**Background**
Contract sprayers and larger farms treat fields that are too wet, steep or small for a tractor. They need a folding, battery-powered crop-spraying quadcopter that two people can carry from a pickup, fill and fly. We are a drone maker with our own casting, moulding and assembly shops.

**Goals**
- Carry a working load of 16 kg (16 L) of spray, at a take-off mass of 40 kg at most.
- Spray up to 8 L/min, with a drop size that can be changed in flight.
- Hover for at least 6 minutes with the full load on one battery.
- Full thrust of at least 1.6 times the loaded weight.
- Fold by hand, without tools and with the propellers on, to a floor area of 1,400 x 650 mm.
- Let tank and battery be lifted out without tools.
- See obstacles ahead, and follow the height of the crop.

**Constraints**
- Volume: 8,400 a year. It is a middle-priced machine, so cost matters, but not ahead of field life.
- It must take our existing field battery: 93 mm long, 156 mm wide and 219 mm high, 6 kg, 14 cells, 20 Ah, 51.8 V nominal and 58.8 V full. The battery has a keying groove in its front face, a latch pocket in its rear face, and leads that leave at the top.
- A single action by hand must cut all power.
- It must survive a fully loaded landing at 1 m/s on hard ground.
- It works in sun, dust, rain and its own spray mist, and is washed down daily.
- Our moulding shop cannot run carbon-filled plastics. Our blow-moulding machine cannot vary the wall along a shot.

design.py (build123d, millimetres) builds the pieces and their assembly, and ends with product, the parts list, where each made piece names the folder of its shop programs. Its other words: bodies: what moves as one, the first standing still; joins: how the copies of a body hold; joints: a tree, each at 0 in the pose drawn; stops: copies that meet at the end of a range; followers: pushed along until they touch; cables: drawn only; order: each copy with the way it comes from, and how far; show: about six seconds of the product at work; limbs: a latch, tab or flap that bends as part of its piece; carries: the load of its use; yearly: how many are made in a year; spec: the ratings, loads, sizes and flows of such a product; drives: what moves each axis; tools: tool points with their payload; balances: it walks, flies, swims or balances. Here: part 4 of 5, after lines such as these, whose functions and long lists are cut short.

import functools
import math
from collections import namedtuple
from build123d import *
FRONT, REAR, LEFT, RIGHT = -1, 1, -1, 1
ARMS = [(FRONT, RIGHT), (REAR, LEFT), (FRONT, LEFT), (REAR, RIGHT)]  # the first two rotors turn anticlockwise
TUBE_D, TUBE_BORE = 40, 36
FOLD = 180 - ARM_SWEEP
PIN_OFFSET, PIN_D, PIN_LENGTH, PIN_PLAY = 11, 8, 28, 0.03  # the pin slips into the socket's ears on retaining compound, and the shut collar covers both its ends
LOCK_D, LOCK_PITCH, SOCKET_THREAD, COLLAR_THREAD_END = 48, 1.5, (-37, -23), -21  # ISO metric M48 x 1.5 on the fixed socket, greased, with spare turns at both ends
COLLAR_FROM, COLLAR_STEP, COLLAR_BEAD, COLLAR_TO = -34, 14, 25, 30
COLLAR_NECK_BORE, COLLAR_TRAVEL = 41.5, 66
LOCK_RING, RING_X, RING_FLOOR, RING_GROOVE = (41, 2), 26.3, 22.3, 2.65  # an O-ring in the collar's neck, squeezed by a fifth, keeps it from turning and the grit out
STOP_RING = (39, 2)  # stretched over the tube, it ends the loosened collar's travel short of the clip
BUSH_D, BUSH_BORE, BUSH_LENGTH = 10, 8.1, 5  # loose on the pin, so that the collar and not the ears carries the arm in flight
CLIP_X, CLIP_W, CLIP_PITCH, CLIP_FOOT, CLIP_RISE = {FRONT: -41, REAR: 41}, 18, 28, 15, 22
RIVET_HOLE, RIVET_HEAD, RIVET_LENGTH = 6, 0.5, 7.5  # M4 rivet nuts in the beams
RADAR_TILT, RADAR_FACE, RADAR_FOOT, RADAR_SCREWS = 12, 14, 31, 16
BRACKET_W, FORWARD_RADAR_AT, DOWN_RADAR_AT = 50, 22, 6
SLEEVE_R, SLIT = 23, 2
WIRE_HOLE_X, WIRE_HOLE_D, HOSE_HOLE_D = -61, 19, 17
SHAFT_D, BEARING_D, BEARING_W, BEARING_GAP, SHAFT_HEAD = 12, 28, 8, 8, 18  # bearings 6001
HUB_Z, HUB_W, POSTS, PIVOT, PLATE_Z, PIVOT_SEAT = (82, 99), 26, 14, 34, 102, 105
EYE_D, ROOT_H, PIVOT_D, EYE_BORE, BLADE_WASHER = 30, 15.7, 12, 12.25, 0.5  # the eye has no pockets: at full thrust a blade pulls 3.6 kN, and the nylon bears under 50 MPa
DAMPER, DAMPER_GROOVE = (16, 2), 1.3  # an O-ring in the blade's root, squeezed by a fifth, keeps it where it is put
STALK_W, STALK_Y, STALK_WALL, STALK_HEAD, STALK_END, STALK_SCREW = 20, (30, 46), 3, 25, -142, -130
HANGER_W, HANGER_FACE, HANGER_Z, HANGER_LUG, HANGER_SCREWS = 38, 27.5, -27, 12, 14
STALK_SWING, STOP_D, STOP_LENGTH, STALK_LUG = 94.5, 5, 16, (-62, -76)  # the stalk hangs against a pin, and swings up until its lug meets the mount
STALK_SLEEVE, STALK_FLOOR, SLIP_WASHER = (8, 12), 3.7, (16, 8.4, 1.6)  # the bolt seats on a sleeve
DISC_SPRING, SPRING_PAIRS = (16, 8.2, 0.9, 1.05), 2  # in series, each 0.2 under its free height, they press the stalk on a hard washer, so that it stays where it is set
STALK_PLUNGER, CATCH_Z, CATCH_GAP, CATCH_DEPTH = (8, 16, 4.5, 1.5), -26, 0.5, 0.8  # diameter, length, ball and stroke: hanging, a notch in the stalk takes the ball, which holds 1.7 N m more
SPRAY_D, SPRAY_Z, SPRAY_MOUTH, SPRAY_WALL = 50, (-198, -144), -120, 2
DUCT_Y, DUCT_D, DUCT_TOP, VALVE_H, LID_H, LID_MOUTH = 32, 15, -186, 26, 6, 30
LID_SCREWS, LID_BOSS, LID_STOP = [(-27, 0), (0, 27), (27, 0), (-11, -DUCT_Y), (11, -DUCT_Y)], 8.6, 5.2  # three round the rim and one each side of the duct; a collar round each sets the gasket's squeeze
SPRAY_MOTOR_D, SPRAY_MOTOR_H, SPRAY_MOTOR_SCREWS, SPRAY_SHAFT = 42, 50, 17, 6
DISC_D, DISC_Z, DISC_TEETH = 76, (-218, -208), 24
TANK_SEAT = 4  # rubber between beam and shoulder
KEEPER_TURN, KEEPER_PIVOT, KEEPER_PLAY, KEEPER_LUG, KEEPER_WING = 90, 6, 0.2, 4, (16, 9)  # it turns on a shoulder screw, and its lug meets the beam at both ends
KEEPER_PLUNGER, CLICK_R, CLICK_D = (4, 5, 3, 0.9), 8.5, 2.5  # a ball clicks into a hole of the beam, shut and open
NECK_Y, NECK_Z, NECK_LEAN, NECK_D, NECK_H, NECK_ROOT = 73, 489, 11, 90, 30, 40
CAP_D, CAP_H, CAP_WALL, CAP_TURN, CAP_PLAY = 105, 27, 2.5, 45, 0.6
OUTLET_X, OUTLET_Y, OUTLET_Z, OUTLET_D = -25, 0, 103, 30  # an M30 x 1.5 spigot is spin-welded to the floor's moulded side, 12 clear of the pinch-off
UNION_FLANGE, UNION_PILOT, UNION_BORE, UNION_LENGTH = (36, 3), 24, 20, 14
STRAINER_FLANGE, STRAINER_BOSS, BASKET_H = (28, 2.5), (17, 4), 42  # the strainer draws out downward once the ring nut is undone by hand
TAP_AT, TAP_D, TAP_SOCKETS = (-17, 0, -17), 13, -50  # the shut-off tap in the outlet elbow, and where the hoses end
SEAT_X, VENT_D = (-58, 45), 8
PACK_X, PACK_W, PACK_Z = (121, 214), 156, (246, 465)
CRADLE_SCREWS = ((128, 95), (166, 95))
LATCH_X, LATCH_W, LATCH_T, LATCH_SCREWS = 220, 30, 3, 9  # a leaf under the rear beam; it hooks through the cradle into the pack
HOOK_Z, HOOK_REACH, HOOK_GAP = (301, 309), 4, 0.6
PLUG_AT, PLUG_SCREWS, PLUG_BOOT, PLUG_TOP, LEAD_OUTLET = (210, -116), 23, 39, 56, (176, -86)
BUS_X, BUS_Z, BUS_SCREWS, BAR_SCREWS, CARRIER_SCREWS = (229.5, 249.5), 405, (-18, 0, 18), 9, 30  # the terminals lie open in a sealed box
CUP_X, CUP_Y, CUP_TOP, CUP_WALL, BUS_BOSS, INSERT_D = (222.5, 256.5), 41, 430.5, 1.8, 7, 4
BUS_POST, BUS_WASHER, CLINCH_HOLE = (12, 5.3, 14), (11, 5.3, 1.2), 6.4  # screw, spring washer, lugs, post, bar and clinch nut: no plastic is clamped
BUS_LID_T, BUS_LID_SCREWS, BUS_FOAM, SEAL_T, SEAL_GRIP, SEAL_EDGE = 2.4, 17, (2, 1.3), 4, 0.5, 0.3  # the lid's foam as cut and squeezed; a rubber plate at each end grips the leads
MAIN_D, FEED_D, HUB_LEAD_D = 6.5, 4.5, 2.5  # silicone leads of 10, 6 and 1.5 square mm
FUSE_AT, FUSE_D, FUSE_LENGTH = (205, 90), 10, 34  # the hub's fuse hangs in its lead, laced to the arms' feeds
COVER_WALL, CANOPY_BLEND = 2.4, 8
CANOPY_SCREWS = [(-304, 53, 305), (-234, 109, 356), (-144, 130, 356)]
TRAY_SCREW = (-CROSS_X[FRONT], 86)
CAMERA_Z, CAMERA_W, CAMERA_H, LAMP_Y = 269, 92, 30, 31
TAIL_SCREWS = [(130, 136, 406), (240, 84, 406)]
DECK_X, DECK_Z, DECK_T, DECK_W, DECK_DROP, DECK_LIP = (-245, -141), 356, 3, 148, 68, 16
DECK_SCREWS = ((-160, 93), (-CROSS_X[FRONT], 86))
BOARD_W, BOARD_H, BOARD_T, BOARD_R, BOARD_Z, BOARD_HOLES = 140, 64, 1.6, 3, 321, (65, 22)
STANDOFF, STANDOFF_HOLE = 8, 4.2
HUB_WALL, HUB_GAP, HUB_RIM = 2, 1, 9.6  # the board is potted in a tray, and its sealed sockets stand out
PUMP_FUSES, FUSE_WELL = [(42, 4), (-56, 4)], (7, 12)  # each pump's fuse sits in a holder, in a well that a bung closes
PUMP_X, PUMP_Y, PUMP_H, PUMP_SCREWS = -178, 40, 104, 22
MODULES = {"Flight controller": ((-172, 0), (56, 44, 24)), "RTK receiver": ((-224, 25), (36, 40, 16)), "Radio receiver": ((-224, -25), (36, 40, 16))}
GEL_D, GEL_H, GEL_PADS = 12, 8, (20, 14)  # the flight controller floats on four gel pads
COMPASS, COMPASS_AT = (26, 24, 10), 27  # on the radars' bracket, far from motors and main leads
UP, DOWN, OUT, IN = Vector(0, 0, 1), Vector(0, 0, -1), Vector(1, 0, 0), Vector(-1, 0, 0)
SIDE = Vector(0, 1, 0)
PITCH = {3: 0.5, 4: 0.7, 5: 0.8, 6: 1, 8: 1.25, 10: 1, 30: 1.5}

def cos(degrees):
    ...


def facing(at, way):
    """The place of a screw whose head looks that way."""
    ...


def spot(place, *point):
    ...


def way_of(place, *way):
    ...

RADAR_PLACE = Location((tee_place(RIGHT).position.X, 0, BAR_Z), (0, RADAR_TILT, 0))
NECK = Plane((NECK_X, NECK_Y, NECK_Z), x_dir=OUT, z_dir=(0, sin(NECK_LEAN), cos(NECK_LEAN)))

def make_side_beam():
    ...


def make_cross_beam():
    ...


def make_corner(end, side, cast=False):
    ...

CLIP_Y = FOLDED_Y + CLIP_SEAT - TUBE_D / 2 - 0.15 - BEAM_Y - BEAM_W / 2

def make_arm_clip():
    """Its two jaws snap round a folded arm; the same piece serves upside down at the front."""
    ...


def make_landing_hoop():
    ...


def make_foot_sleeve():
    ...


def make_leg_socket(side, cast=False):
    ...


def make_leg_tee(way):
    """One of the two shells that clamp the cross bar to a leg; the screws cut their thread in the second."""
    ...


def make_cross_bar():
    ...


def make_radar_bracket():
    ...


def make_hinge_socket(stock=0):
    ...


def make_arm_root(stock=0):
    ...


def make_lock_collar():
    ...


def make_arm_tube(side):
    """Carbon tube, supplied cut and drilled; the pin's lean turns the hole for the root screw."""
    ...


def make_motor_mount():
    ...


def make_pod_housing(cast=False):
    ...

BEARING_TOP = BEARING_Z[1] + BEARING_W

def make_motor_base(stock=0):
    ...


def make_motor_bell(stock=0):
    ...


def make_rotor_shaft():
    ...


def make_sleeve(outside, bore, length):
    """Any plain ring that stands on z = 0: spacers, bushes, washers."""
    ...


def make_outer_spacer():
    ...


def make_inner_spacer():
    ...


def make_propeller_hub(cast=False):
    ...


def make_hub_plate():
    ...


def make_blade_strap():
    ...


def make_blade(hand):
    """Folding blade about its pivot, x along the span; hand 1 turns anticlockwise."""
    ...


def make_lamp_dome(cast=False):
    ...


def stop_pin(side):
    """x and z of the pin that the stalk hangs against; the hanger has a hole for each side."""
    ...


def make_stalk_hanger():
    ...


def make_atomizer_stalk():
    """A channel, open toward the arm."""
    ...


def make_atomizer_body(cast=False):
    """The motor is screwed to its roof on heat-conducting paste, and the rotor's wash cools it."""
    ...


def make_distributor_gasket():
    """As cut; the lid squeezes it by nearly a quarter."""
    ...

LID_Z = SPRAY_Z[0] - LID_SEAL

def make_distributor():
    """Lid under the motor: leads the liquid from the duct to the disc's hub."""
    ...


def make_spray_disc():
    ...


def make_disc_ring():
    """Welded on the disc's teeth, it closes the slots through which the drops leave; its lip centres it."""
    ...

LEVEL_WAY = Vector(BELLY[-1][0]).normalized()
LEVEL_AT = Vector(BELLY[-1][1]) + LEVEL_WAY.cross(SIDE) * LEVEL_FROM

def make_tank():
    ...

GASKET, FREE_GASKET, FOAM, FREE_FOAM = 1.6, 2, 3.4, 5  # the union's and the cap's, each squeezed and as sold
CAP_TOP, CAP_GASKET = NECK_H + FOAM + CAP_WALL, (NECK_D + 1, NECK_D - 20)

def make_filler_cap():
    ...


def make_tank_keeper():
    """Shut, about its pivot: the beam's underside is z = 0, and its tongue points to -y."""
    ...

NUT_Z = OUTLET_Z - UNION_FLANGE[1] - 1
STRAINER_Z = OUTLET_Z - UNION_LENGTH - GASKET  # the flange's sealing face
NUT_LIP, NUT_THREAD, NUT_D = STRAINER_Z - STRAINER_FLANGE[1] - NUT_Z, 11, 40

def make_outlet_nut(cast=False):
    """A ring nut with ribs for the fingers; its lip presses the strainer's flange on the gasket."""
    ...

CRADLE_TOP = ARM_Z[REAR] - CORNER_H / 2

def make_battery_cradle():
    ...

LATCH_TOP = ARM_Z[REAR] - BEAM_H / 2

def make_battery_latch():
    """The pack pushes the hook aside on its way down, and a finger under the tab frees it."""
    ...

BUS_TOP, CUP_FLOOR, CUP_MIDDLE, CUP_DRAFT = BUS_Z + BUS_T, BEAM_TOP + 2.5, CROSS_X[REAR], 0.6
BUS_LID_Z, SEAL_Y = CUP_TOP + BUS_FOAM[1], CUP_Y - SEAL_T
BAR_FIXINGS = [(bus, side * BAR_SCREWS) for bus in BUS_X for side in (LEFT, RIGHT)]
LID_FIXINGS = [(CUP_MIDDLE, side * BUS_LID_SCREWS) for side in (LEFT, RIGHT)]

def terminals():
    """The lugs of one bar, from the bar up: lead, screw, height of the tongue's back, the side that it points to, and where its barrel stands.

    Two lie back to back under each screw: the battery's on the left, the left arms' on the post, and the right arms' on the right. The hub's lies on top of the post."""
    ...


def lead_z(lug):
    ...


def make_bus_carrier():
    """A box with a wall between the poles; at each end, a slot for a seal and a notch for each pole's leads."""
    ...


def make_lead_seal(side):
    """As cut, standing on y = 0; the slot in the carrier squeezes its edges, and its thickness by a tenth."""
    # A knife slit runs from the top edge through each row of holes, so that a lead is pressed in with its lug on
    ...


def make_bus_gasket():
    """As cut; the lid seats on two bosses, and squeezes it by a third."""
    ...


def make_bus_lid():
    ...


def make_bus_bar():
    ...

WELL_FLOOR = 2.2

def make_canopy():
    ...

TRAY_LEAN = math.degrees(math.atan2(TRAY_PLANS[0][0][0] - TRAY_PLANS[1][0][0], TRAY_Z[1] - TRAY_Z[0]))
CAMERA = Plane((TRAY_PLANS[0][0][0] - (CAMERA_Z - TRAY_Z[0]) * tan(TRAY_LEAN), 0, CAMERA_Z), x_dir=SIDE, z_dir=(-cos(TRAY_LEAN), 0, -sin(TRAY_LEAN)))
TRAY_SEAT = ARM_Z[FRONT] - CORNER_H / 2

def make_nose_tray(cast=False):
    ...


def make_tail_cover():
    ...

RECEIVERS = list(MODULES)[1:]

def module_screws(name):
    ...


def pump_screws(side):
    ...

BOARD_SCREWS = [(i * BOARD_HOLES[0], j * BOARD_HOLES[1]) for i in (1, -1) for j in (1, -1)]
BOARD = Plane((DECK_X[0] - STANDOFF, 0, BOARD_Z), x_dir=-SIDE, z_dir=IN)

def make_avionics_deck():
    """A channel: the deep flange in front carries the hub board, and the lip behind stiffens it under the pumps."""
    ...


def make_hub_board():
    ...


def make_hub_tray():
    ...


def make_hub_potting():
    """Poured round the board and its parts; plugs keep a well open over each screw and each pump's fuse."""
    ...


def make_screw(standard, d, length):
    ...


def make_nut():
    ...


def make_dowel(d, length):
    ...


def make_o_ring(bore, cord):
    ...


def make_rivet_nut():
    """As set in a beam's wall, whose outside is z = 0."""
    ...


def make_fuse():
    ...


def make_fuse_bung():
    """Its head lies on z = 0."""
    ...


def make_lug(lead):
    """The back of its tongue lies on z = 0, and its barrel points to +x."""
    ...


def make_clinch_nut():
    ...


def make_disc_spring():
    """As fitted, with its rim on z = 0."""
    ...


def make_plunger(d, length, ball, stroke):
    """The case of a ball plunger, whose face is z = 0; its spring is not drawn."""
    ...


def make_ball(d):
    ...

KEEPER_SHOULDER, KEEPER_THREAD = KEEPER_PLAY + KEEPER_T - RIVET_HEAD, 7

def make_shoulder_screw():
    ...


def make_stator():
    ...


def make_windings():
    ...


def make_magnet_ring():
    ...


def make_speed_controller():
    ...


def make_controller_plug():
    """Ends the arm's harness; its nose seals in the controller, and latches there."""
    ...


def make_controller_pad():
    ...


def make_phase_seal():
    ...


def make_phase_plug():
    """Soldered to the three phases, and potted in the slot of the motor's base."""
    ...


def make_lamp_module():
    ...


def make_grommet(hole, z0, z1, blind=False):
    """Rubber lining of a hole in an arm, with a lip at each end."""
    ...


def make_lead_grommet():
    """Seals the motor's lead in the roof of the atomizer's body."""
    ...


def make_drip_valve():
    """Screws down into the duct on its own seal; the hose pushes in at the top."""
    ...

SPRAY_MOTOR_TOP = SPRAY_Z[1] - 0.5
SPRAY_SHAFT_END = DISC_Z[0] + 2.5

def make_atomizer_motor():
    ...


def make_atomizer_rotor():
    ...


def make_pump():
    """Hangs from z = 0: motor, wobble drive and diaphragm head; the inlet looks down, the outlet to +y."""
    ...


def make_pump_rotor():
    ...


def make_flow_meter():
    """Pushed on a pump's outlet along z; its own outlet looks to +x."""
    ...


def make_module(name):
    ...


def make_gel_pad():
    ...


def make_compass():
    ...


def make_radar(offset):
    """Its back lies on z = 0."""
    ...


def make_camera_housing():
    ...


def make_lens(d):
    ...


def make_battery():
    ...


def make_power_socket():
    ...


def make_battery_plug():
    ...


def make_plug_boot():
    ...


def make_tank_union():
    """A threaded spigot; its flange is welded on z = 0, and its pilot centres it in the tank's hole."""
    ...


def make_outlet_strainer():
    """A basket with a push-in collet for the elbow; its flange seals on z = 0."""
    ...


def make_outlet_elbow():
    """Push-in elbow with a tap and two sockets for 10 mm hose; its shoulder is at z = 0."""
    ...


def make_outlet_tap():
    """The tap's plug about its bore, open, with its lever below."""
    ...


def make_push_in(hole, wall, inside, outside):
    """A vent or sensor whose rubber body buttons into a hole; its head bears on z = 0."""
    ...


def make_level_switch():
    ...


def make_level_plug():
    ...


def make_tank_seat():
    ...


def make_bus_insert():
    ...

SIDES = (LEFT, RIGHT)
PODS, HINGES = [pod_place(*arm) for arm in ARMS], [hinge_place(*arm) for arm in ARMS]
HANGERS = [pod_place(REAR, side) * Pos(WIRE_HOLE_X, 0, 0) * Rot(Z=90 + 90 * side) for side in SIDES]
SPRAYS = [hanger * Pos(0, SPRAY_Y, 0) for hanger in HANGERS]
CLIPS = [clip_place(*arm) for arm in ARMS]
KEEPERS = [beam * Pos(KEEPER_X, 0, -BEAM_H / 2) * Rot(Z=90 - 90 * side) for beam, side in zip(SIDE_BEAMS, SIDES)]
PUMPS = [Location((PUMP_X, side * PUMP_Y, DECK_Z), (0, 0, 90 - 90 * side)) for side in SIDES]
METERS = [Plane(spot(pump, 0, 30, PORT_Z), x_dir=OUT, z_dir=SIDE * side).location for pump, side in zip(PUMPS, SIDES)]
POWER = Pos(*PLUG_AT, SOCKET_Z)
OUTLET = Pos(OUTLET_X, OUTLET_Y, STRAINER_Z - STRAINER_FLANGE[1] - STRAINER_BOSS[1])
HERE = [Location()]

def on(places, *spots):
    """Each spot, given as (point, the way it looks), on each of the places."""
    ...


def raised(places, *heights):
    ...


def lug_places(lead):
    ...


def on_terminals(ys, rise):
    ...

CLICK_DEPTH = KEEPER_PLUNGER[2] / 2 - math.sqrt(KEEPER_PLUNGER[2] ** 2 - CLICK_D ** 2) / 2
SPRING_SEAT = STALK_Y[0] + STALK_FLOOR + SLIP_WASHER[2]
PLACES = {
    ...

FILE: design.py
    "Stop pin": [hanger * facing((x, HANGER_FACE - STOP_LENGTH / 2, z), SIDE) for hanger, (x, z) in zip(HANGERS, map(stop_pin, SIDES))],
    "Friction washer": on(HANGERS, ((0, HANGER_FACE, 0), SIDE)), "Stalk sleeve": on(HANGERS, ((0, HANGER_FACE, 0), SIDE)),
    "Slip washer": on(HANGERS, ((0, STALK_Y[0] + STALK_FLOOR, 0), SIDE)), "Disc spring": on(HANGERS, *(((0, SPRING_SEAT + (2 * pair + 1 - k) * DISC_SPRING[3], 0), SIDE * k) for pair in range(SPRING_PAIRS) for k in (1, -1))),
    "Stalk plunger": on(HANGERS, ((0, STALK_Y[0] - CATCH_GAP, CATCH_Z), SIDE)), "Stalk ball": on(HANGERS, ((0, STALK_Y[0] + CATCH_DEPTH - STALK_PLUNGER[2] / 2, CATCH_Z), SIDE)),
    "Stalk washer": on(HANGERS, ((0, HANGER_FACE + STALK_SLEEVE[1], 0), SIDE)), "Stalk bolt": on(HANGERS, ((0, HANGER_FACE + STALK_SLEEVE[1] + 1.6, 0), SIDE)),
    "Stalk screw": on(HANGERS, ((0, STALK_Y[1] + 2.8, STALK_SCREW), SIDE)),
    "Atomizer body": SPRAYS, "Lead grommet": SPRAYS, "Drip valve": SPRAYS, "Distributor gasket": SPRAYS, "Distributor": SPRAYS,
    "Atomizer motor": SPRAYS, "Atomizer rotor": SPRAYS, "Spray disc": SPRAYS, "Disc ring": SPRAYS,
    "Atomizer motor screw": on(SPRAYS, *(((k * SPRAY_MOTOR_SCREWS, 0, SPRAY_Z[1] + 2), UP) for k in (1, -1))),
    "Distributor screw": on(SPRAYS, *(((x, y, LID_Z - LID_H), DOWN) for x, y in LID_SCREWS)),
    "Disc screw": on(SPRAYS, ((0, 0, DISC_Z[0]), DOWN)),
    "Tank": HERE, "Filler cap": [NECK.location], "Cap gasket": raised([NECK.location], NECK_H + FOAM - FREE_FOAM), "Vent valve": raised([NECK.location], CAP_TOP),
    "Tank union": [Pos(OUTLET_X, OUTLET_Y, OUTLET_Z)], "Union gasket": [Pos(OUTLET_X, OUTLET_Y, STRAINER_Z)], "Outlet strainer": [Pos(OUTLET_X, OUTLET_Y, STRAINER_Z)],
    "Outlet nut": [Pos(OUTLET_X, OUTLET_Y, NUT_Z)],
    "Outlet elbow": [OUTLET], "Outlet tap": [OUTLET * Pos(TAP_AT)], "Level switch": [facing(LEVEL_AT, LEVEL_WAY)], "Level plug": [facing(LEVEL_AT, LEVEL_WAY)],
    "Battery cradle": HERE, "Battery": HERE, "Power socket": [POWER], "Battery plug": [POWER], "Plug boot": [POWER],
    "Cradle screw": on(HERE, *(((x, side * y, CRADLE_TOP - 4), DOWN) for side in SIDES for x, y in CRADLE_SCREWS)),
    "Power socket screw": on([POWER], *(((k * PLUG_SCREWS, 0, 6), UP) for k in (1, -1))),
    "Bus carrier": HERE, "Bus gasket": HERE, "Bus lid": HERE, "Bus bar": [Pos(x, 0, BUS_Z) for x in BUS_X], "Bus post": [Pos(x, BUS_SCREWS[1], BUS_TOP) for x in BUS_X],
    "Bus insert": [Pos(*at, BUS_Z) for at in BAR_FIXINGS] + [Pos(*at, BUS_LID_Z) for at in LID_FIXINGS], "Bar screw": [Pos(*at, BUS_TOP) for at in BAR_FIXINGS],
    "Bus lid screw": [Pos(*at, BUS_LID_Z + BUS_LID_T) for at in LID_FIXINGS], "Terminal nut": [facing((x, y, BUS_Z), DOWN) for x in BUS_X for y in BUS_SCREWS],
    "Main lug": lug_places(MAIN_D), "Feed lug": lug_places(FEED_D), "Hub lug": lug_places(HUB_LEAD_D), "Terminal washer": on_terminals(BUS_SCREWS, 0),
    "Terminal screw": on_terminals(BUS_SCREWS[::2], BUS_WASHER[2]), "Post screw": on_terminals(BUS_SCREWS[1:2], BUS_WASHER[2]),
    **{f"{name} lead seal": [Location((CUP_MIDDLE, side * (CUP_Y - SEAL_T / 2 + 0.2), CUP_FLOOR), (90, 0, 0))] for name, side in (("Left", LEFT), ("Right", RIGHT))},
    "Carrier screw": [Pos(CUP_MIDDLE, side * CARRIER_SCREWS, CUP_FLOOR) for side in SIDES], "Hub fuse": [facing((*FUSE_AT, lead_z(terminals()[-1])), IN)],
    "Canopy": HERE, "Nose tray": HERE, "Tail cover": HERE,
    "Cover screw": [Pos(x, side * y, z + WELL_FLOOR) for x, y, z in CANOPY_SCREWS[1:] + TAIL_SCREWS for side in SIDES],
    "Nose screw": [Pos(x, side * y, z + WELL_FLOOR) for x, y, z in CANOPY_SCREWS[:1] for side in SIDES],
    "Tray screw": on(HERE, *(((TRAY_SCREW[0], side * TRAY_SCREW[1], TRAY_SEAT - WELL_FLOOR), DOWN) for side in SIDES)),
    "Camera housing": [CAMERA.location], "Camera lens": raised([CAMERA.location], 9.5), "Headlamp": [CAMERA.location * Pos(k * LAMP_Y, 0, 5) for k in SIDES],
    "Camera screw": on([CAMERA.location], *(((k * LAMP_Y, 0, -COVER_WALL * cos(TRAY_LEAN)), DOWN) for k in SIDES)),
    "Avionics deck": HERE, "Hub board": [BOARD.location], "Hub tray": [BOARD.location], "Hub potting": [BOARD.location],
    "Fuse bung": [BOARD.location * Pos(-y, up, HUB_RIM - 0.5) for y, up in PUMP_FUSES],
    "Deck screw": [Pos(x, side * y, DECK_Z + DECK_T) for side in SIDES for x, y in DECK_SCREWS],
    "Standoff": on([BOARD.location], *(((x, y, -STANDOFF), UP) for x, y in BOARD_SCREWS)),
    "Board screw": on([BOARD.location], *(((x, y, BOARD_T), UP) for x, y in BOARD_SCREWS)),
    **{name: [Pos(*centre, DECK_Z + DECK_T + GEL_H * (name not in RECEIVERS))] for name, (centre, _) in MODULES.items()},
    "Gel pad": [Pos(*MODULES["Flight controller"][0], DECK_Z + DECK_T) * Pos(i * GEL_PADS[0], j * GEL_PADS[1], 0) for i in (1, -1) for j in (1, -1)],
    "Compass": [RADAR_PLACE * Pos(3.5 - RADAR_FACE, 0, COMPASS_AT) * Rot(Y=90)],
    "Module screw": on(HERE, *(((x, y, DECK_Z), DOWN) for name in RECEIVERS for x, y in module_screws(name))),
    "Pump": PUMPS, "Pump rotor": PUMPS, "Flow meter": METERS,
    "Pump screw": [Pos(x, y, DECK_Z + DECK_T) for side in SIDES for x, y in pump_screws(side)],
}
SCREWS = {
    ("ISO7380", 5, 16): ["Side beam bolt"], ("ISO4762", 5, 40): ["Leg bolt"], ("ISO4762", 5, 50): ["Cross beam bolt"], ("ISO4762", 5, 65): ["Leg screw"], ("ISO4762", 6, 20): ["Stalk bolt"],
    ("ISO4762", 4, 14): ["Mount screw"], ("ISO4762", 4, 20): ["Hanger screw"], ("ISO4762", 4, 10): ["Bracket screw", "Deck screw", "Carrier screw"],
    ("ISO4762", 4, 8): ["Cover screw", "Tray screw"], ("ISO4762", 4, 12): ["Pod screw"], ("ISO7380", 3, 10): ["Controller screw"], ("ISO7380", 5, 25): ["Post screw"],
    ("ISO7380", 6, 30): ["Blade bolt"], ("ISO7380", 5, 10): ["Shaft screw", "Terminal screw"], ("ISO7380", 4, 30): ["Hub screw"], ("ISO10642", 4, 14): ["Socket screw"],
    ("ISO7380", 4, 12): ["Power socket screw"], ("ISO7380", 4, 10): ["Cradle screw", "Clip screw", "Latch screw"],
    ("ISO7380", 4, 8): ["Motor screw", "Pump screw"], ("ISO7380", 4, 6): ["Tube screw"],
    ("ISO7380", 3, 8): ["Radar screw", "Atomizer motor screw", "Disc screw", "Module screw"], ("ISO7380", 3, 6): ["Camera screw", "Board screw", "Dome screw", "Bar screw", "Bus lid screw"], ("ISO10642", 3, 6): ["Root screw"],
    ("TAPPING", 3.5, 13): ["Stalk screw", "Tee screw"], ("ISO7380", 3, 12): ["Distributor screw"], ("TAPPING", 2.9, 9.5): ["Nose screw"],
}
SCREW_OF = {name: size for size, names in SCREWS.items() for name in names}


def placed(name, piece=None):
    piece = piece or make_screw(*SCREW_OF[name])
    return [place * piece for place in PLACES[name]]


if __name__ == "__main__":
    assembly = Compound(children=[
        *placed("Side beam", make_side_beam()),  # Side beam
        *placed("Cross beam", make_cross_beam()),  # Cross beam
        *placed("Front left corner", make_corner(FRONT, LEFT)),  # Front left corner
        *placed("Front right corner", make_corner(FRONT, RIGHT)),  # Front right corner
        *placed("Rear left corner", make_corner(REAR, LEFT)),  # Rear left corner
        *placed("Rear right corner", make_corner(REAR, RIGHT)),  # Rear right corner
        *placed("Side beam bolt"),  # Side beam bolt
        *placed("Cross beam bolt"),  # Cross beam bolt
        *placed("Cross beam nut", make_nut()),  # Cross beam nut
        *placed("Rivet nut", make_rivet_nut()),  # Rivet nut
        *placed("Arm clip", make_arm_clip()),  # Arm clip
        *placed("Clip screw"),  # Clip screw
        *placed("Tank seat", make_tank_seat()),  # Tank seat
        *placed("Landing hoop", make_landing_hoop()),  # Landing hoop
        *placed("Foot sleeve", make_foot_sleeve()),  # Foot sleeve
        *placed("Leg socket A", make_leg_socket(LEFT)),  # Leg socket A
        *placed("Leg socket B", make_leg_socket(RIGHT)),  # Leg socket B
        *placed("Leg bolt"),  # Leg bolt
        *placed("Leg nut", make_nut()),  # Leg nut
        *placed("Leg screw"),  # Leg screw
        *placed("Leg tee A", make_leg_tee(1)),  # Leg tee A
        *placed("Leg tee B", make_leg_tee(-1)),  # Leg tee B
        *placed("Tee screw"),  # Tee screw
        *placed("Cross bar", make_cross_bar()),  # Cross bar
        *placed("Radar bracket", make_radar_bracket()),  # Radar bracket
        *placed("Bracket screw"),  # Bracket screw
        *placed("Forward radar", make_radar(0)),  # Forward radar
        *placed("Terrain radar", make_radar(27 - DOWN_RADAR_AT)),  # Terrain radar
        *placed("Radar screw"),  # Radar screw
        *placed("Hinge socket", make_hinge_socket()),  # Hinge socket
        *placed("Socket screw"),  # Socket screw
        *placed("Arm root", make_arm_root()),  # Arm root
        *placed("Hinge bush", make_sleeve(BUSH_D, BUSH_BORE, BUSH_LENGTH)),  # Hinge bush
        *placed("Hinge pin", make_dowel(PIN_D, PIN_LENGTH)),  # Hinge pin
        *placed("Lock collar", make_lock_collar()),  # Lock collar
        *placed("Lock ring", make_o_ring(*LOCK_RING)),  # Lock ring
        *placed("Stop ring", make_o_ring(*STOP_RING)),  # Stop ring
        *placed("Right arm tube", make_arm_tube(RIGHT)),  # Right arm tube
        *placed("Left arm tube", make_arm_tube(LEFT)),  # Left arm tube
        *placed("Root screw"),  # Root screw
        *placed("Hose grommet", make_grommet(HOSE_HOLE_D, HANGER_Z - 5, -15.4)),  # Hose grommet
        *placed("Blanking grommet", make_grommet(HOSE_HOLE_D, -TUBE_D / 2, -15.4, blind=True)),  # Blanking grommet
        *placed("Wire bush", make_grommet(WIRE_HOLE_D, 14.8, SLEEVE_R)),  # Wire bush
        *placed("Motor mount", make_motor_mount()),  # Motor mount
        *placed("Mount screw"),  # Mount screw
        *placed("Tube screw"),  # Tube screw
        *placed("Speed controller", make_speed_controller()),  # Speed controller
        *placed("Controller screw"),  # Controller screw
        *placed("Controller plug", make_controller_plug()),  # Controller plug
        *placed("Controller pad", make_controller_pad()),  # Controller pad
        *placed("Pod housing", make_pod_housing()),  # Pod housing
        *placed("Pod screw"),  # Pod screw
        *placed("Lamp dome", make_lamp_dome()),  # Lamp dome
        *placed("Lamp module", make_lamp_module()),  # Lamp module
        *placed("Dome screw"),  # Dome screw
        *placed("Motor base", make_motor_base()),  # Motor base
        *placed("Motor screw"),  # Motor screw
        *placed("Stator", make_stator()),  # Stator
        *placed("Windings", make_windings()),  # Windings
        *placed("Phase plug", make_phase_plug()),  # Phase plug
        *placed("Phase seal", make_phase_seal()),  # Phase seal
        *placed("Bearing outer ring", make_sleeve(BEARING_D, 17.7, BEARING_W)),  # Bearing outer ring
        *placed("Bearing inner ring", make_sleeve(17.1, SHAFT_D, BEARING_W)),  # Bearing inner ring
        *placed("Outer spacer", make_outer_spacer()),  # Outer spacer
        *placed("Inner spacer", make_inner_spacer()),  # Inner spacer
        *placed("Magnet ring", make_magnet_ring()),  # Magnet ring
        *placed("Motor bell", make_motor_bell()),  # Motor bell
        *placed("Rotor shaft", make_rotor_shaft()),  # Rotor shaft
        *placed("Shaft washer", make_sleeve(15, 5.3, 1.2)),  # Shaft washer
        *placed("Shaft screw"),  # Shaft screw
        *placed("Propeller hub", make_propeller_hub()),  # Propeller hub
        *placed("Hub plate", make_hub_plate()),  # Hub plate
        *placed("Hub screw"),  # Hub screw
        *placed("Anticlockwise blade", make_blade(1)),  # Anticlockwise blade
        *placed("Clockwise blade", make_blade(-1)),  # Clockwise blade
        *placed("Blade strap", make_blade_strap()),  # Blade strap
        *placed("Blade bush", make_sleeve(PIVOT_D, 6.2, HUB_Z[1] - HUB_Z[0])),  # Blade bush
        *placed("Blade washer", make_sleeve(24, PIVOT_D + 0.3, BLADE_WASHER)),  # Blade washer
        *placed("Blade damper", make_o_ring(*DAMPER)),  # Blade damper
        *placed("Blade bolt"),  # Blade bolt
        *placed("Stalk hanger", make_stalk_hanger()),  # Stalk hanger
        *placed("Hanger screw"),  # Hanger screw
        *placed("Stop pin", make_dowel(STOP_D, STOP_LENGTH)),  # Stop pin
        *placed("Friction washer", make_sleeve(24, STALK_SLEEVE[0] + 0.4, STALK_Y[0] - HANGER_FACE)),  # Friction washer
        *placed("Stalk sleeve", make_sleeve(STALK_SLEEVE[0], 6.2, STALK_SLEEVE[1])),  # Stalk sleeve
        *placed("Slip washer", make_sleeve(*SLIP_WASHER)),  # Slip washer
        *placed("Disc spring", make_disc_spring()),  # Disc spring

        *placed("Stalk plunger", make_plunger(*STALK_PLUNGER)),  # Stalk plunger
        *placed("Stalk ball", make_ball(STALK_PLUNGER[2])),  # Stalk ball
        *placed("Stalk washer", make_sleeve(18, 6.4, 1.6)),  # Stalk washer
        *placed("Stalk bolt"),  # Stalk bolt
        *placed("Atomizer stalk", make_atomizer_stalk()),  # Atomizer stalk
        *placed("Stalk screw"),  # Stalk screw
        *placed("Atomizer body", make_atomizer_body()),  # Atomizer body
        *placed("Atomizer motor", make_atomizer_motor()),  # Atomizer motor
        *placed("Atomizer motor screw"),  # Atomizer motor screw
        *placed("Atomizer rotor", make_atomizer_rotor()),  # Atomizer rotor
        *placed("Lead grommet", make_lead_grommet()),  # Lead grommet
        *placed("Drip valve", make_drip_valve()),  # Drip valve
        *placed("Distributor gasket", make_distributor_gasket()),  # Distributor gasket
        *placed("Distributor", make_distributor()),  # Distributor
        *placed("Distributor screw"),  # Distributor screw
        *placed("Spray disc", make_spray_disc()),  # Spray disc
        *placed("Disc ring", make_disc_ring()),  # Disc ring
        *placed("Disc screw"),  # Disc screw
        *placed("Tank", make_tank()),  # Tank
        *placed("Filler cap", make_filler_cap()),  # Filler cap
        *placed("Cap gasket", make_sleeve(*CAP_GASKET, FREE_FOAM)),  # Cap gasket
        *placed("Vent valve", make_push_in(VENT_D, CAP_WALL, 7, 10)),  # Vent valve
        *placed("Tank union", make_tank_union()),  # Tank union
        *placed("Union gasket", make_sleeve(STRAINER_FLANGE[0], UNION_BORE, FREE_GASKET)),  # Union gasket
        *placed("Outlet strainer", make_outlet_strainer()),  # Outlet strainer
        *placed("Outlet nut", make_outlet_nut()),  # Outlet nut
        *placed("Outlet elbow", make_outlet_elbow()),  # Outlet elbow
        *placed("Outlet tap", make_outlet_tap()),  # Outlet tap
        *placed("Tank keeper", make_tank_keeper()),  # Tank keeper
        *placed("Keeper screw", make_shoulder_screw()),  # Keeper screw
        *placed("Keeper plunger", make_plunger(*KEEPER_PLUNGER)),  # Keeper plunger
        *placed("Keeper ball", make_ball(KEEPER_PLUNGER[2])),  # Keeper ball
        *placed("Level switch", make_level_switch()),  # Level switch
        *placed("Level plug", make_level_plug()),  # Level plug
        *placed("Battery cradle", make_battery_cradle()),  # Battery cradle
        *placed("Cradle screw"),  # Cradle screw
        *placed("Battery latch", make_battery_latch()),  # Battery latch
        *placed("Latch screw"),  # Latch screw
        *placed("Battery", make_battery()),  # Battery
        *placed("Power socket", make_power_socket()),  # Power socket
        *placed("Power socket screw"),  # Power socket screw
        *placed("Battery plug", make_battery_plug()),  # Battery plug
        *placed("Plug boot", make_plug_boot()),  # Plug boot
        *placed("Bus carrier", make_bus_carrier()),  # Bus carrier
        *placed("Carrier screw"),  # Carrier screw
        *placed("Bus insert", make_bus_insert()),  # Bus insert
        *placed("Bus bar", make_bus_bar()),  # Bus bar
        *placed("Bar screw"),  # Bar screw
        *placed("Terminal nut", make_clinch_nut()),  # Terminal nut
        *placed("Bus post", make_sleeve(*BUS_POST)),  # Bus post
        *placed("Main lug", make_lug(MAIN_D)),  # Main lug
        *placed("Feed lug", make_lug(FEED_D)),  # Feed lug
        *placed("Hub lug", make_lug(HUB_LEAD_D)),  # Hub lug
        *placed("Terminal washer", make_sleeve(*BUS_WASHER)),  # Terminal washer
        *placed("Terminal screw"),  # Terminal screw
        *placed("Post screw"),  # Post screw
        *placed("Left lead seal", make_lead_seal(LEFT)),  # Left lead seal
        *placed("Right lead seal", make_lead_seal(RIGHT)),  # Right lead seal
        *placed("Bus gasket", make_bus_gasket()),  # Bus gasket
        *placed("Bus lid", make_bus_lid()),  # Bus lid
        *placed("Bus lid screw"),  # Bus lid screw
        *placed("Hub fuse", make_fuse()),  # Hub fuse
        *placed("Canopy", make_canopy()),  # Canopy
        *placed("Nose tray", make_nose_tray()),  # Nose tray
        *placed("Tail cover", make_tail_cover()),  # Tail cover
        *placed("Cover screw"),  # Cover screw
        *placed("Nose screw"),  # Nose screw
        *placed("Tray screw"),  # Tray screw
        *placed("Camera housing", make_camera_housing()),  # Camera housing
        *placed("Camera lens", make_lens(13)),  # Camera lens
        *placed("Headlamp", make_lens(16)),  # Headlamp
        *placed("Camera screw"),  # Camera screw
        *placed("Avionics deck", make_avionics_deck()),  # Avionics deck
        *placed("Deck screw"),  # Deck screw
        *placed("Standoff", make_sleeve(STANDOFF_HOLE, 3, STANDOFF)),  # Standoff
        *placed("Hub board", make_hub_board()),  # Hub board
        *placed("Hub tray", make_hub_tray()),  # Hub tray
        *placed("Hub potting", make_hub_potting()),  # Hub potting
        *placed("Fuse bung", make_fuse_bung()),  # Fuse bung
        *placed("Board screw"),  # Board screw
        *placed("Flight controller", make_module("Flight controller")),  # Flight controller
        *placed("Gel pad", make_gel_pad()),  # Gel pad
        *placed("Compass", make_compass()),  # Compass
        *placed("RTK receiver", make_module("RTK receiver")),  # RTK receiver
        *placed("Radio receiver", make_module("Radio receiver")),  # Radio receiver
        *placed("Module screw"),  # Module screw
        *placed("Pump", make_pump()),  # Pump
        *placed("Pump rotor", make_pump_rotor()),  # Pump rotor
        *placed("Pump screw"),  # Pump screw
        *placed("Flow meter", make_flow_meter()),  # Flow meter
    ])


# The product
def copies(*names):
    return [f"{name}-{k + 1}" for name in names for k in range(len(PLACES[name]))]


def share(k, count, *names):
    """The copies that belong to the k-th of `count` like assemblies."""
    return [copy for name in names for copy in copies(name)[k * len(PLACES[name]) // count:(k + 1) * len(PLACES[name]) // count]]


def place_of(copy):
    name, _, number = copy.rpartition("-")
    return PLACES[name][int(number) - 1]


def xyz(vector):
    return [round(v, 4) for v in Vector(vector)]


def made(name, material, finish, **more):
    return {name: {"folder": name.lower().replace(" ", "_"), "material": material, "finish": finish, **more}}


def unit(name, finish, grams, material, threads=(), **more):
    return {"bought": name, "finish": finish, "grams": grams, "material": material, **({"threads": list(threads)} if threads else {}), **more}


def thread(d, pitch, start, way, length, male=False):
    return {"male": male, "d": d, "pitch": pitch, "from": xyz(start), "to": xyz(Vector(start) + way * length)}


CAST, WROUGHT, EXTRUDED, NYLON, STAINLESS = "aluminium A380", "aluminium 6061-T6", "aluminium 6063-T6", "PA6-GF30", "stainless steel 304"
BLACK, BLACK_PLASTIC, GREEN = "#242527 paint", "#232426 plastic", "#b4c80a plastic"
MOTOR = "frameless outrunner 90 x 19, 36 slots, 42 poles, 100 rpm/V, 58.8 V 80 A"
SPRAY_MOTOR = "sealed brushless atomizer motor with driver 58.8 V 360 W IP55"
PUMP = "brushless motor with diaphragm pump head and driver 58.8 V 60 W, 140 W peak, 5 L/min 0.8 MPa"
CAMERA_UNIT = "FPV camera with two LED lamps 12 V 10 W"
PLUG = "shrouded anti-spark plug 60 V 200 A, 400 A peak"
ELBOW = "push-in twin elbow 12 to 2 x 10 with shut-off tap"
KEEPER_CATCH, STALK_CATCH = "stainless ball plunger 4 x 5, smooth, 6 N", "stainless ball plunger M8 x 16, heavy spring, 60 N"
BATTERY = "lithium battery 14S 20 Ah 51.8 V with protection board, thermistor, switch and leads"
PIECES = {
    **made("Side beam", EXTRUDED, BLACK), **made("Cross beam", EXTRUDED, BLACK),
    **made("Front left corner", CAST, BLACK), **made("Front right corner", CAST, BLACK), **made("Rear left corner", CAST, BLACK), **made("Rear right corner", CAST, BLACK),
    **made("Arm clip", "acetal (POM)", BLACK_PLASTIC), **made("Landing hoop", EXTRUDED, BLACK), **made("Foot sleeve", "rubber EPDM", "black rubber"),
    **made("Leg socket A", CAST, BLACK), **made("Leg socket B", CAST, BLACK), **made("Leg tee A", NYLON, BLACK_PLASTIC), **made("Leg tee B", NYLON, BLACK_PLASTIC),
    **made("Cross bar", EXTRUDED, BLACK), **made("Radar bracket", EXTRUDED, BLACK),
    **made("Hinge socket", CAST, BLACK, threads=[thread(LOCK_D, LOCK_PITCH, (SOCKET_THREAD[0], 0, 0), OUT, SOCKET_THREAD[1] - SOCKET_THREAD[0], male=True)]), **made("Arm root", CAST, BLACK),
    **made("Lock collar", WROUGHT, "#343538 anodised", threads=[thread(LOCK_D, LOCK_PITCH, (COLLAR_FROM, 0, 0), OUT, COLLAR_THREAD_END - COLLAR_FROM)]),
    **made("Motor mount", EXTRUDED, BLACK), **made("Pod housing", CAST, BLACK), **made("Lamp dome", "PC", "clear"),
    **made("Motor base", CAST, BLACK), **made("Motor bell", CAST, BLACK), **made("Rotor shaft", "stainless steel 303", "stainless steel"),
    **made("Outer spacer", WROUGHT, "aluminium"), **made("Inner spacer", WROUGHT, "aluminium"), **made("Propeller hub", CAST, BLACK), **made("Hub plate", CAST, BLACK),
    **made("Anticlockwise blade", NYLON, "#505153 plastic"), **made("Clockwise blade", NYLON, "#505153 plastic"),
    **made("Blade strap", WROUGHT, "#343538 anodised"),
    **made("Stalk hanger", EXTRUDED, BLACK), **made("Distributor gasket", "rubber EPDM", "black rubber"), **made("Atomizer stalk", NYLON, BLACK_PLASTIC), **made("Atomizer body", CAST, BLACK),
    **made("Distributor", NYLON, BLACK_PLASTIC),
    **made("Spray disc", NYLON, "#48494b plastic"), **made("Disc ring", NYLON, "#48494b plastic"),
    **made("Tank", "HDPE", "#c6c6c8 plastic"), **made("Filler cap", "PP", "#303133 plastic"), **made("Tank keeper", NYLON, BLACK_PLASTIC),
    **made("Outlet nut", "PP-GF30", BLACK_PLASTIC, threads=[thread(OUTLET_D, PITCH[OUTLET_D], (0, 0, 0), DOWN, NUT_THREAD)]),
    **made("Battery cradle", NYLON, BLACK_PLASTIC), **made("Battery latch", "acetal (POM)", BLACK_PLASTIC),
    **made("Bus carrier", "PA6-GF30 V0", BLACK_PLASTIC), **made("Bus lid", "PA6-GF30 V0", BLACK_PLASTIC), **made("Bus bar", "copper", "copper"),
    **made("Bus gasket", "foam", "black rubber"), **made("Left lead seal", "rubber EPDM", "black rubber"), **made("Right lead seal", "rubber EPDM", "black rubber"),
    **made("Canopy", "ASA", GREEN), **made("Tail cover", "ASA", GREEN), **made("Nose tray", "ASA", BLACK_PLASTIC),
    **made("Avionics deck", "aluminium 5052-H32", "aluminium"), **made("Hub board", "FR4", "green"), **made("Hub tray", "PC-ABS V0", BLACK_PLASTIC),
    # Every machine screw is set with medium thread-locker
    **{name: {"bought": f"{standard} {'M' * (standard != 'TAPPING')}{d}x{length} A2", "material": STAINLESS, "finish": "stainless steel" if name == "Blade bolt" else "blackened steel"}
       for name, (standard, d, length) in SCREW_OF.items()},
    **{name: {"bought": "ISO7040 M5", "material": STAINLESS} for name in ("Cross beam nut", "Leg nut")},
    "Hinge pin": {"bought": f"ISO2338 {PIN_D}x{PIN_LENGTH}", "finish": "stainless steel"}, "Tank seat": {"bought": f"FOOT 16x{TANK_SEAT}"},
    "Bearing outer ring": {"bought": "BEARING 6001"}, "Bearing inner ring": {"bought": "BEARING 6001"}, "Standoff": {"bought": f"STANDOFF M3x{STANDOFF}"}, "Bus insert": {"bought": "INSERT M3x4"},
    "Terminal nut": {"bought": "CLINCH M5"}, "Terminal washer": unit("conical spring washer DIN 6796 M5", "stainless steel", 0.7, STAINLESS),
    "Bus post": unit("tinned copper spacer 5.3 x 12 x 14", "copper", 11, "copper"),
    **{name: unit(f"tinned ring lug DIN 46234 5-{size}, crimped and sleeved", "copper", grams, "copper") for name, size, grams in (("Main lug", 10, 2.3), ("Feed lug", 6, 1.6), ("Hub lug", 2.5, 0.7))},
    "Hinge bush": unit("bronze sleeve 8.1 x 10 x 5", "bronze", 1, "phosphor bronze"), "Shaft washer": unit("washer ISO 7093 M5", "stainless steel", 1.5, STAINLESS),
    "Blade bush": unit("spacer sleeve 6.2 x 12 x 17", "stainless steel", 11, STAINLESS), "Blade washer": unit("thrust washer 12.3 x 24 x 0.5", "white plastic", 0.3, "acetal (POM)"),
    **{name: {"bought": "ORING {}x{}".format(*size)} for name, size in (("Blade damper", DAMPER), ("Lock ring", LOCK_RING), ("Stop ring", STOP_RING))},
    "Hub fuse": unit("sealed in-line holder with a fuse 15 A 125 V", "black rubber", 5, "PA6"), "Fuse bung": unit("silicone masking bung 7 x 12", "black rubber", 0.5, "silicone"),
    "Rivet nut": unit("blind rivet nut M4 A2, thin head", "stainless steel", 1, STAINLESS, [thread(4, 0.7, (0, 0, RIVET_HEAD), DOWN, RIVET_LENGTH + RIVET_HEAD)], set=True),
    "Stop pin": {"bought": f"ISO2338 {STOP_D}x{STOP_LENGTH}", "finish": "stainless steel"}, "Stalk washer": unit("washer ISO 7093 M6", "stainless steel", 2.8, STAINLESS),
    "Friction washer": unit("friction washer 8.4 x 24 x 2.5, hard", "dark grey plastic", 1.5, "phenolic laminate"), "Stalk sleeve": unit("spacer sleeve 6.2 x 8 x 12", "stainless steel", 1.9, STAINLESS),
    "Slip washer": unit("washer ISO 7089 M8", "stainless steel", 1.8, STAINLESS), "Disc spring": unit("disc spring DIN 2093 A 16, free height 1.25", "stainless steel", 1, "stainless spring steel 301"),
    "Stalk plunger": unit(STALK_CATCH, "stainless steel", 3.6, STAINLESS, [thread(STALK_PLUNGER[0], PITCH[STALK_PLUNGER[0]], (0, 0, 0), DOWN, STALK_PLUNGER[1], male=True)]),
    "Stalk ball": unit(STALK_CATCH, "stainless steel", 0.4, "stainless steel 420"),
    "Keeper plunger": unit(KEEPER_CATCH, "stainless steel", 0.2, STAINLESS), "Keeper ball": unit(KEEPER_CATCH, "stainless steel", 0.1, "stainless steel 420"),
    "Keeper screw": unit("low-head shoulder screw 6 x 4, M4", "blackened steel", 3.5, STAINLESS, [thread(4, PITCH[4], (0, 0, -KEEPER_SHOULDER), DOWN, KEEPER_THREAD, male=True)]),
    "Drip valve": unit("anti-drip check valve, opens at 0.3 bar, M10 x 1 to 8 mm push-in", BLACK_PLASTIC, 8, "PP", [thread(10, 1, (0, -DUCT_Y, DUCT_TOP), DOWN, 8, male=True)]),
    "Hose grommet": unit("long grommet for a 17 mm hole", "black rubber", 1, "rubber EPDM"), "Blanking grommet": unit("blanking grommet for a 17 mm hole", "black rubber", 2, "rubber EPDM"),
    "Wire bush": unit("cable grommet for a 19 mm hole", "black rubber", 1, "rubber EPDM"), "Lead grommet": unit("push-in cable grommet for a 7 mm hole", "black rubber", 0.2, "rubber EPDM"),
    "Right arm tube": unit("carbon fibre tube 40 x 36", "#2a2b2d plastic", 188, "carbon fibre"), "Left arm tube": unit("carbon fibre tube 40 x 36, drilled left", "#2a2b2d plastic", 188, "carbon fibre"),
    "Stator": unit(MOTOR, "steel", 420, "electrical steel M270-35A"), "Windings": unit(MOTOR, "copper", 225, "copper"), "Magnet ring": unit(MOTOR, BLACK, 160, "steel"),
    "Phase plug": unit("three-pole plug with 5.5 mm bullet pins, 120 A", BLACK_PLASTIC, 12, "PA6"),
    "Speed controller": unit("potted speed controller 58.8 V 80 A, 120 A peak, isolated PWM input, fused 58.8 V auxiliary output, regulated 12 V 0.25 A lamp output", "#3b4a5c paint", 120, "aluminium"),
    "Controller plug": unit("sealed, keyed power and signal plug 80 A, with latch", BLACK_PLASTIC, 8, "PA6"), "Phase seal": unit("face seal for the three-pole plug", "red rubber", 0.2, "silicone"),
    "Controller pad": unit("self-adhesive heat-conducting pad 73 x 32 x 1", "dark grey rubber", 5, "silicone"), "Lamp module": unit("LED position lamp module 12 V 1 W", "white plastic", 6, "aluminium"),
    "Atomizer motor": unit(SPRAY_MOTOR, "aluminium", 190, "aluminium", [thread(3, 0.5, (k * SPRAY_MOTOR_SCREWS, 0, SPRAY_MOTOR_TOP), DOWN, 6.5) for k in SIDES]),
    "Atomizer rotor": unit(SPRAY_MOTOR, "stainless steel", 80, STAINLESS, [thread(3, 0.5, (0, 0, SPRAY_SHAFT_END), UP, 7)]),
    "Pump": unit(PUMP, BLACK_PLASTIC, 290, "PP-GF30", [thread(4, 0.7, (k * PUMP_SCREWS, 0, 0), DOWN, 6.5) for k in SIDES]), "Pump rotor": unit(PUMP, "steel", 100, "steel"),
    "Flow meter": unit("electromagnetic flow meter 12 V, push-fit, 0.5 to 6 L/min", BLACK_PLASTIC, 35, "PP"),
    "Forward radar": unit("obstacle radar 12 V 3 W, CAN", BLACK_PLASTIC, 100, "PC", [thread(3, 0.5, (0, k * RADAR_SCREWS, 0), UP, 6.5) for k in SIDES]),
    "Terrain radar": unit("terrain radar 12 V 3 W, CAN", BLACK_PLASTIC, 100, "PC", [thread(3, 0.5, (27 - DOWN_RADAR_AT, k * RADAR_SCREWS, 0), UP, 6.5) for k in SIDES]),
    "Camera housing": unit(CAMERA_UNIT, "#343538 plastic", 60, "aluminium", [thread(3, 0.5, (k * LAMP_Y, 0, 0), UP, 4.5) for k in SIDES]),
    "Camera lens": unit(CAMERA_UNIT, "#101420 plastic", 1, "glass"), "Headlamp": unit(CAMERA_UNIT, "#dcdcb4 plastic", 1, "PC"),
    "Flight controller": unit("sealed flight controller module 5 V, two CAN buses, eight PWM outputs, with inertial unit and barometer", "#8c1c1c paint", 110, "aluminium"),
    **{name: unit(f"sealed {name.lower()} module 12 V, CAN, {what}", "#3c3d40 paint", grams, "aluminium", [thread(3, 0.5, (x - MODULES[name][0][0], 0, 0), UP, 7) for x, _ in module_screws(name)])
       for name, what, grams in (("RTK receiver", "with antenna", 55), ("Radio receiver", "with video transmitter and antenna", 45))},
    "Compass": unit("sealed compass module 12 V, CAN, self-adhesive", BLACK_PLASTIC, 10, "PC"), "Gel pad": unit("self-adhesive silicone gel damper 12 x 8", "dark grey rubber", 1, "silicone"),
    "Battery": unit(BATTERY, "#2e2f31 plastic", 5950, "PC-ABS"), "Battery plug": unit(PLUG, "#f0c814 plastic", 34, "PA6"), "Plug boot": unit(PLUG, BLACK_PLASTIC, 6, "PA6"),
    "Power socket": unit("anti-spark panel socket 60 V 200 A, 400 A peak", BLACK_PLASTIC, 45, "PA6"),
    "Cap gasket": unit("closed-cell EPDM foam gasket 70 x 91 x 5", "black rubber", 2.5, "foam"), "Union gasket": unit("flat gasket 20 x 28 x 2", "black rubber", 1, "rubber FKM"),
    "Vent valve": unit("tank vent valve for an 8 mm hole", "black rubber", 2, "rubber EPDM"), "Level switch": unit("optical level switch 12 V with socket, in a grommet for a 12 mm hole", "black rubber", 8, "rubber FKM"),
    "Level plug": unit("sealed three-pole snap-on plug", "black rubber", 3, "PA6"),
    "Tank union": unit("spin-weld tank spigot M30 x 1.5", BLACK_PLASTIC, 7, "HDPE", [thread(OUTLET_D, PITCH[OUTLET_D], (0, 0, -UNION_FLANGE[1]), DOWN, UNION_LENGTH - UNION_FLANGE[1], male=True)]),
    "Outlet strainer": unit("flanged basket strainer with 12 mm push-in collet", BLACK_PLASTIC, 6, "PP"),
    "Outlet elbow": unit(ELBOW, BLACK_PLASTIC, 18, "PP"), "Outlet tap": unit(ELBOW, BLACK_PLASTIC, 3, "PP"),
    "Hub potting": unit("soft two-part polyurethane potting resin, heat-conducting", "dark grey rubber", 100, "polyurethane rubber"),
}

ARM_NAMES = ["front right", "rear left", "front left", "rear right"]
SIDE_NAMES = ["left", "right"]
CORNERS = [f"{name.capitalize()} corner-1" for name in ARM_NAMES]
TUBES = ["Right arm tube-1", "Left arm tube-1", "Left arm tube-2", "Right arm tube-2"]
BLADES = copies("Anticlockwise blade", "Clockwise blade")
LEG_SOCKETS = copies("Leg socket A", "Leg socket B")
SPRAY_ARMS = (1, 3)
UNLOCKED = 360 * COLLAR_TRAVEL / LOCK_PITCH
BLADE_FOLD, BLADE_RANGE, STOW_TURN = 88, (111, 113.5), -6  # the blade ends on a post of the hub
JAW_ROOT = (-21, 9)  # from the middle of a clip's seat
BODIES, JOINTS, JOINS, STOPS, DRIVES, LIMBS, FOLLOWERS = {"frame": []}, [], [], [], [], [], []


def joint(name, kind, parent, body, members, place, axis, **more):
    BODIES[body] = members
    JOINTS.append({"name": name, "type": kind, "on": parent, "moves": body, "at": xyz(place.position), "axis": xyz(way_of(place, *axis)), **more})


def join(how, first, seconds):
    JOINS.extend([a, b, how] for k, b in enumerate(seconds) for a in [first[k * len(first) // len(seconds)]])


def click(name, body, ball, case, track, lift):
    """The ball of a plunger: its spring holds it in a notch of the track, which lifts it out."""
    joint(name, "slide", body, f"{name} ball", [ball], place_of(ball), DOWN, range=[0, round(lift, 2)])
    FOLLOWERS.append({"joint": name, "between": [ball, track], "toward": -1})
    STOPS.extend({"joint": name, "at": at, "between": [ball, other]} for at, other in ((0, track), (round(lift, 2), case)))


def stowed(k):
    """What moves before arm k folds: its lock, its blades and its atomizer."""
    name, (end, _) = ARM_NAMES[k], ARMS[k]
    moves = {f"{name} lock": UNLOCKED, f"{name} blade 1": end * BLADE_FOLD, f"{name} blade 2": -end * BLADE_FOLD}
    return moves | ({f"{SIDE_NAMES[SPRAY_ARMS.index(k)]} stalk swing": STALK_SWING, f"{name} rotor": STOW_TURN} if end == REAR else {})


for k, name in enumerate(ARM_NAMES):
    mine = functools.partial(share, k, 4)
    arm = [TUBES[k], *mine("Arm root", "Hinge bush", "Root screw", "Stop ring", "Wire bush", "Motor mount", "Mount screw", "Tube screw", "Speed controller", "Controller screw", "Controller plug",
                           "Controller pad", "Pod housing", "Pod screw", "Lamp dome", "Lamp module", "Dome screw", "Motor base", "Motor screw", "Stator", "Windings", "Phase plug", "Phase seal",
                           "Bearing outer ring", "Outer spacer")]
    if k in SPRAY_ARMS:
        arm += share(SPRAY_ARMS.index(k), 2, "Stalk hanger", "Hanger screw", "Hose grommet", "Stop pin", "Friction washer", "Stalk sleeve", "Slip washer", "Disc spring", "Stalk washer", "Stalk bolt",
                     "Stalk plunger")
    else:
        arm += share(k // 2, 2, "Blanking grommet")
    behind = ARMS.index((REAR, ARMS[k][1]))
    after = stowed(k) if k == behind else stowed(behind) | {f"{ARM_NAMES[behind]} fold": FOLD} | stowed(k)
    joint(f"{name} fold", "hinge", "frame", f"{name} arm", arm, HINGES[k] * Pos(0, PIN_OFFSET, 0), UP, range=[0, FOLD], after=after, holds_by=mine("Arm root", "Hinge socket"))
    joint(f"{name} lock", "screw", f"{name} arm", f"{name} collar", mine("Lock collar", "Lock ring"), HINGES[k], OUT, pitch=LOCK_PITCH, range=[0, UNLOCKED], comes_out=True,
          holds_by=mine("Lock ring", "Arm root"))
    joint(f"{name} rotor", "hinge", f"{name} arm", f"{name} bell",
          mine("Magnet ring", "Motor bell", "Rotor shaft", "Bearing inner ring", "Inner spacer", "Shaft washer", "Shaft screw", "Propeller hub", "Hub plate", "Hub screw", "Blade bush",
               "Blade washer", "Blade bolt"), PODS[k] * Pos(0, 0, BEARING_TOP), UP if k < 2 else DOWN)
    reach = [-BLADE_RANGE[0], BLADE_RANGE[1]] if k < 2 else [-BLADE_RANGE[1], BLADE_RANGE[0]]
    for n in (1, 2):
        blade = BLADES[2 * k + n - 1]
        damper = mine("Blade damper")[n - 1]
        joint(f"{name} blade {n}", "hinge", f"{name} bell", f"{name} wing {n}", [blade, mine("Blade strap")[n - 1], damper], place_of(blade), UP, range=reach, holds_by=[damper, mine("Blade washer")[2 * n - 1]])
    STOPS += [{"joint": f"{name} fold", "at": 0, "between": mine("Arm root", "Hinge socket")}, {"joint": f"{name} fold", "at": FOLD, "between": [TUBES[k], *mine("Arm clip")]},
              {"joint": f"{name} lock", "at": 0, "between": mine("Lock collar", "Arm root")}, {"joint": f"{name} lock", "at": UNLOCKED, "between": mine("Lock collar", "Stop ring")}]
    for way in (1, -1):
        jaw, root = f"{name} {'upper' if way == ARMS[k][0] else 'lower'} jaw", CLIP_RISE + way * JAW_ROOT[1]
        low, high = sorted((root, root + way * 22))
        LIMBS.append({"name": jaw, "of": mine("Arm clip")[0], "box": [[-CLIP_W, CLIP_Y - 23.7, low], [CLIP_W, CLIP_Y + 28, high]], "at": xyz(spot(CLIPS[k], 0, CLIP_Y + JAW_ROOT[0], root)),
                     "axis": xyz(way_of(CLIPS[k], way, 0, 0)), "range": [0, 7]})
        FOLLOWERS.append({"joint": jaw, "between": [jaw, TUBES[k]], "toward": -1})
    DRIVES.append({"joint": f"{name} rotor", "by": mine("Stator", "Magnet ring"), "rated": 4.2, "peak": 7.6, "speed": 4300 * 6})  # hover at 40 kg takes 3.9 N m; the peak lifts 185 N

for k, name in enumerate(SIDE_NAMES):
    mine = functools.partial(share, k, 2)
    joint(f"{name} stalk swing", "hinge", f"{ARM_NAMES[SPRAY_ARMS[k]]} arm", f"{name} stalk",
          mine("Atomizer stalk", "Stalk screw", "Atomizer body", "Atomizer motor", "Atomizer motor screw", "Lead grommet", "Drip valve", "Distributor gasket", "Distributor", "Distributor screw"),
          SPRAYS[k], SIDE * SIDES[k], range=[0, STALK_SWING], holds_by=mine("Friction washer", "Atomizer stalk"))
    joint(f"{name} atomizer", "hinge", f"{name} stalk", f"{name} disc", mine("Atomizer rotor", "Spray disc", "Disc ring", "Disc screw"), SPRAYS[k] * Pos(0, 0, SPRAY_Z[0]), UP)
    joint(f"{name} pump", "hinge", "frame", f"{name} pump shaft", mine("Pump rotor"), PUMPS[k] * Pos(0, 0, -30), UP)
    STOPS += [{"joint": f"{name} stalk swing", "at": at, "between": [stop, *mine("Atomizer stalk")]} for at, stop in ((0, *mine("Stop pin")), (STALK_SWING, *share(SPRAY_ARMS[k], 4, "Motor mount")))]
    click(f"{name} stalk catch", f"{ARM_NAMES[SPRAY_ARMS[k]]} arm", *mine("Stalk ball", "Stalk plunger", "Atomizer stalk"), CATCH_GAP + CATCH_DEPTH)
    joint(f"{name} tank latch", "hinge", "frame", f"{name} keeper", mine("Tank keeper", "Keeper plunger"), KEEPERS[k], UP, range=[0, KEEPER_TURN], holds_by=mine("Keeper ball", "Side beam"))
    STOPS += [{"joint": f"{name} tank latch", "at": at, "between": mine("Tank keeper", "Side beam")} for at in (0, KEEPER_TURN)]
    click(f"{name} latch catch", f"{name} keeper", *mine("Keeper ball", "Keeper plunger", "Side beam"), KEEPER_PLAY + CLICK_DEPTH)
    DRIVES += [{"joint": f"{name} atomizer", "by": mine("Atomizer motor", "Atomizer rotor"), "rated": 0.17, "peak": 0.3, "speed": 20000 * 6},
               {"joint": f"{name} pump", "by": mine("Pump", "Pump rotor"), "rated": 0.15, "peak": 0.3, "speed": 3600 * 6}]

joint("outlet tap", "hinge", "frame", "tap", copies("Outlet tap"), place_of("Outlet tap-1"), DOWN, range=[0, 90], holds_by=copies("Outlet tap", "Outlet elbow"))
STOPS += [{"joint": "outlet tap", "at": at, "between": copies("Outlet tap", "Outlet elbow")} for at in (0, 90)]
LIMBS.append({"name": "battery latch", "of": "Battery latch-1", "box": [[PACK_X[1] - HOOK_REACH - 1, -LATCH_W, HOOK_Z[0] - 25], [LATCH_X + 15, LATCH_W, LATCH_TOP - 7]],
              "at": [LATCH_X + LATCH_T / 2, 0, LATCH_TOP - 7], "axis": xyz(-SIDE), "range": [0, 6]})

join("glue", copies("Cross beam"), [CORNERS[k] for k in (0, 2, 1, 3)])  # epoxy fills the spigots' play and draft; the bolts are tightened when it has cured
join("glue", copies("Side beam"), [CORNERS[k] for k in (1, 2, 0, 3)])
join("stake", [f"Side beam-{SIDES.index(side) + 1}" for _, side in ARMS for _ in range(2)] + copies("Side beam") + copies("Cross beam")[1:] * 4, copies("Rivet nut"))
join("glue", CORNERS, copies("Hinge socket"))  # retaining compound in the bored seat: with its lugs and plug undone, its screw out and the corner warmed, the arm draws off
join("glue", copies("Hinge socket"), copies("Hinge pin"))
join("press", copies("Arm root"), copies("Hinge bush"))
join("press", copies("Stalk hanger"), copies("Stop pin"))
join("glue", copies("Arm root"), TUBES)
join("press", TUBES, copies("Stop ring"))
join("press", TUBES[1::2] + TUBES[::2], copies("Hose grommet", "Blanking grommet"))  # buttoned in behind their lips
join("press", TUBES, copies("Wire bush"))  # buttoned in behind their lips
join("press", copies("Atomizer body"), copies("Lead grommet"))
join("clamp", TUBES, copies("Motor mount"))
join("clamp", [TUBES[k] for k in SPRAY_ARMS], copies("Stalk hanger"))
join("glue", copies("Lamp dome"), copies("Lamp module"))
join("glue", copies("Motor base"), copies("Stator"))
join("glue", copies("Motor base"), copies("Phase plug"))
join("glue", copies("Motor mount"), copies("Controller pad"))
join("press", copies("Speed controller"), copies("Controller plug"))  # held by its seal and latch
join("glue", copies("Motor bell"), copies("Magnet ring"))
join("press", copies("Motor bell"), copies("Rotor shaft"))
join("overmould", BLADES, copies("Blade strap"))
join("weld", copies("Spray disc"), copies("Disc ring"))  # ultrasonic
join("press", copies("Landing hoop"), copies("Foot sleeve"))
for shell in ("Leg tee A", "Leg tee B"):
    join("clamp", copies("Landing hoop"), copies(shell))
    join("clamp", copies("Cross bar"), copies(shell))
join("clamp", copies("Cross bar"), copies("Radar bracket"))
join("glue", copies("Side beam"), copies("Tank seat"))
join("rests", copies("Tank"), copies("Tank seat"))  # the corners locate it and the keepers hold it down; with them turned open and its plug and hoses pulled, it lifts out
join("glue", copies("Tank keeper"), copies("Keeper plunger"))
join("weld", copies("Tank"), copies("Tank union"))
join("rests", copies("Battery cradle"), copies("Battery"))  # the hook of the latch holds the pack down
join("snap", copies("Tank"), copies("Filler cap"))  # a bayonet: the gasket presses the lugs down behind their humps
join("press", copies("Filler cap", "Tank"), copies("Vent valve", "Level switch"))  # buttoned in behind their lips
join("press", copies("Level switch"), copies("Level plug"))  # held by its seal and catch
join("press", copies("Outlet strainer", "Pump"), copies("Outlet elbow", "Flow meter"))  # push-in couplings, held by a collet and sealed by an O-ring
join("press", copies("Power socket"), copies("Battery plug"))  # held by its sprung contacts and the socket's catch
join("press", copies("Bus carrier"), copies("Bus insert"))  # knurled, and melted into tapered holes up to 0.3 smaller
join("press", copies("Bus bar"), copies("Terminal nut"))  # self-clinching
join("press", copies("Bus carrier"), copies("Left lead seal", "Right lead seal"))
join("glue", copies("Bus lid"), copies("Bus gasket"))
join("press", copies("Avionics deck"), copies("Standoff"))  # self-clinching
join("glue", copies("Hub potting"), copies("Hub tray", "Hub board"))
join("press", copies("Hub potting"), copies("Fuse bung"))
for piece in ("Avionics deck", "Flight controller"):
    join("glue", copies(piece), copies("Gel pad"))
join("glue", copies("Radar bracket"), copies("Compass"))


def put(what, way=UP, travel=60):
    return {"put": what, "from": xyz(way), "travel": travel}


def driven(what, travel=0):
    """Screws, nuts and washers, each along its own axis; those that come the same way share a step."""
    steps = {}
    for copy in what:
        way = tuple(xyz(way_of(place_of(copy), 0, 0, 1)))
        length = SCREW_OF.get(copy.rpartition("-")[0], (0, 0, 8))[2]
        steps.setdefault((way, travel or length + 2), []).append(copy)
    return [put(some, way, far) for (way, far), some in steps.items()]


def group(name, steps, way=None, travel=0, **more):
    """Built aside, beginning with the copies that stand first in steps, and then put in as one."""
    return [{"group": name, "steps": [{"put": steps[0]}, *steps[1:]]}, (put([f"@{name}"], way, travel) if way else {"put": [f"@{name}"]}) | more]


def end_frame(k, corners):
    return [share(k, 2, "Cross beam"), *(put([CORNERS[c]], SIDE * ARMS[c][1], 40) for c in corners), *driven(share(k, 2, "Cross beam bolt", "Cross beam nut"))]
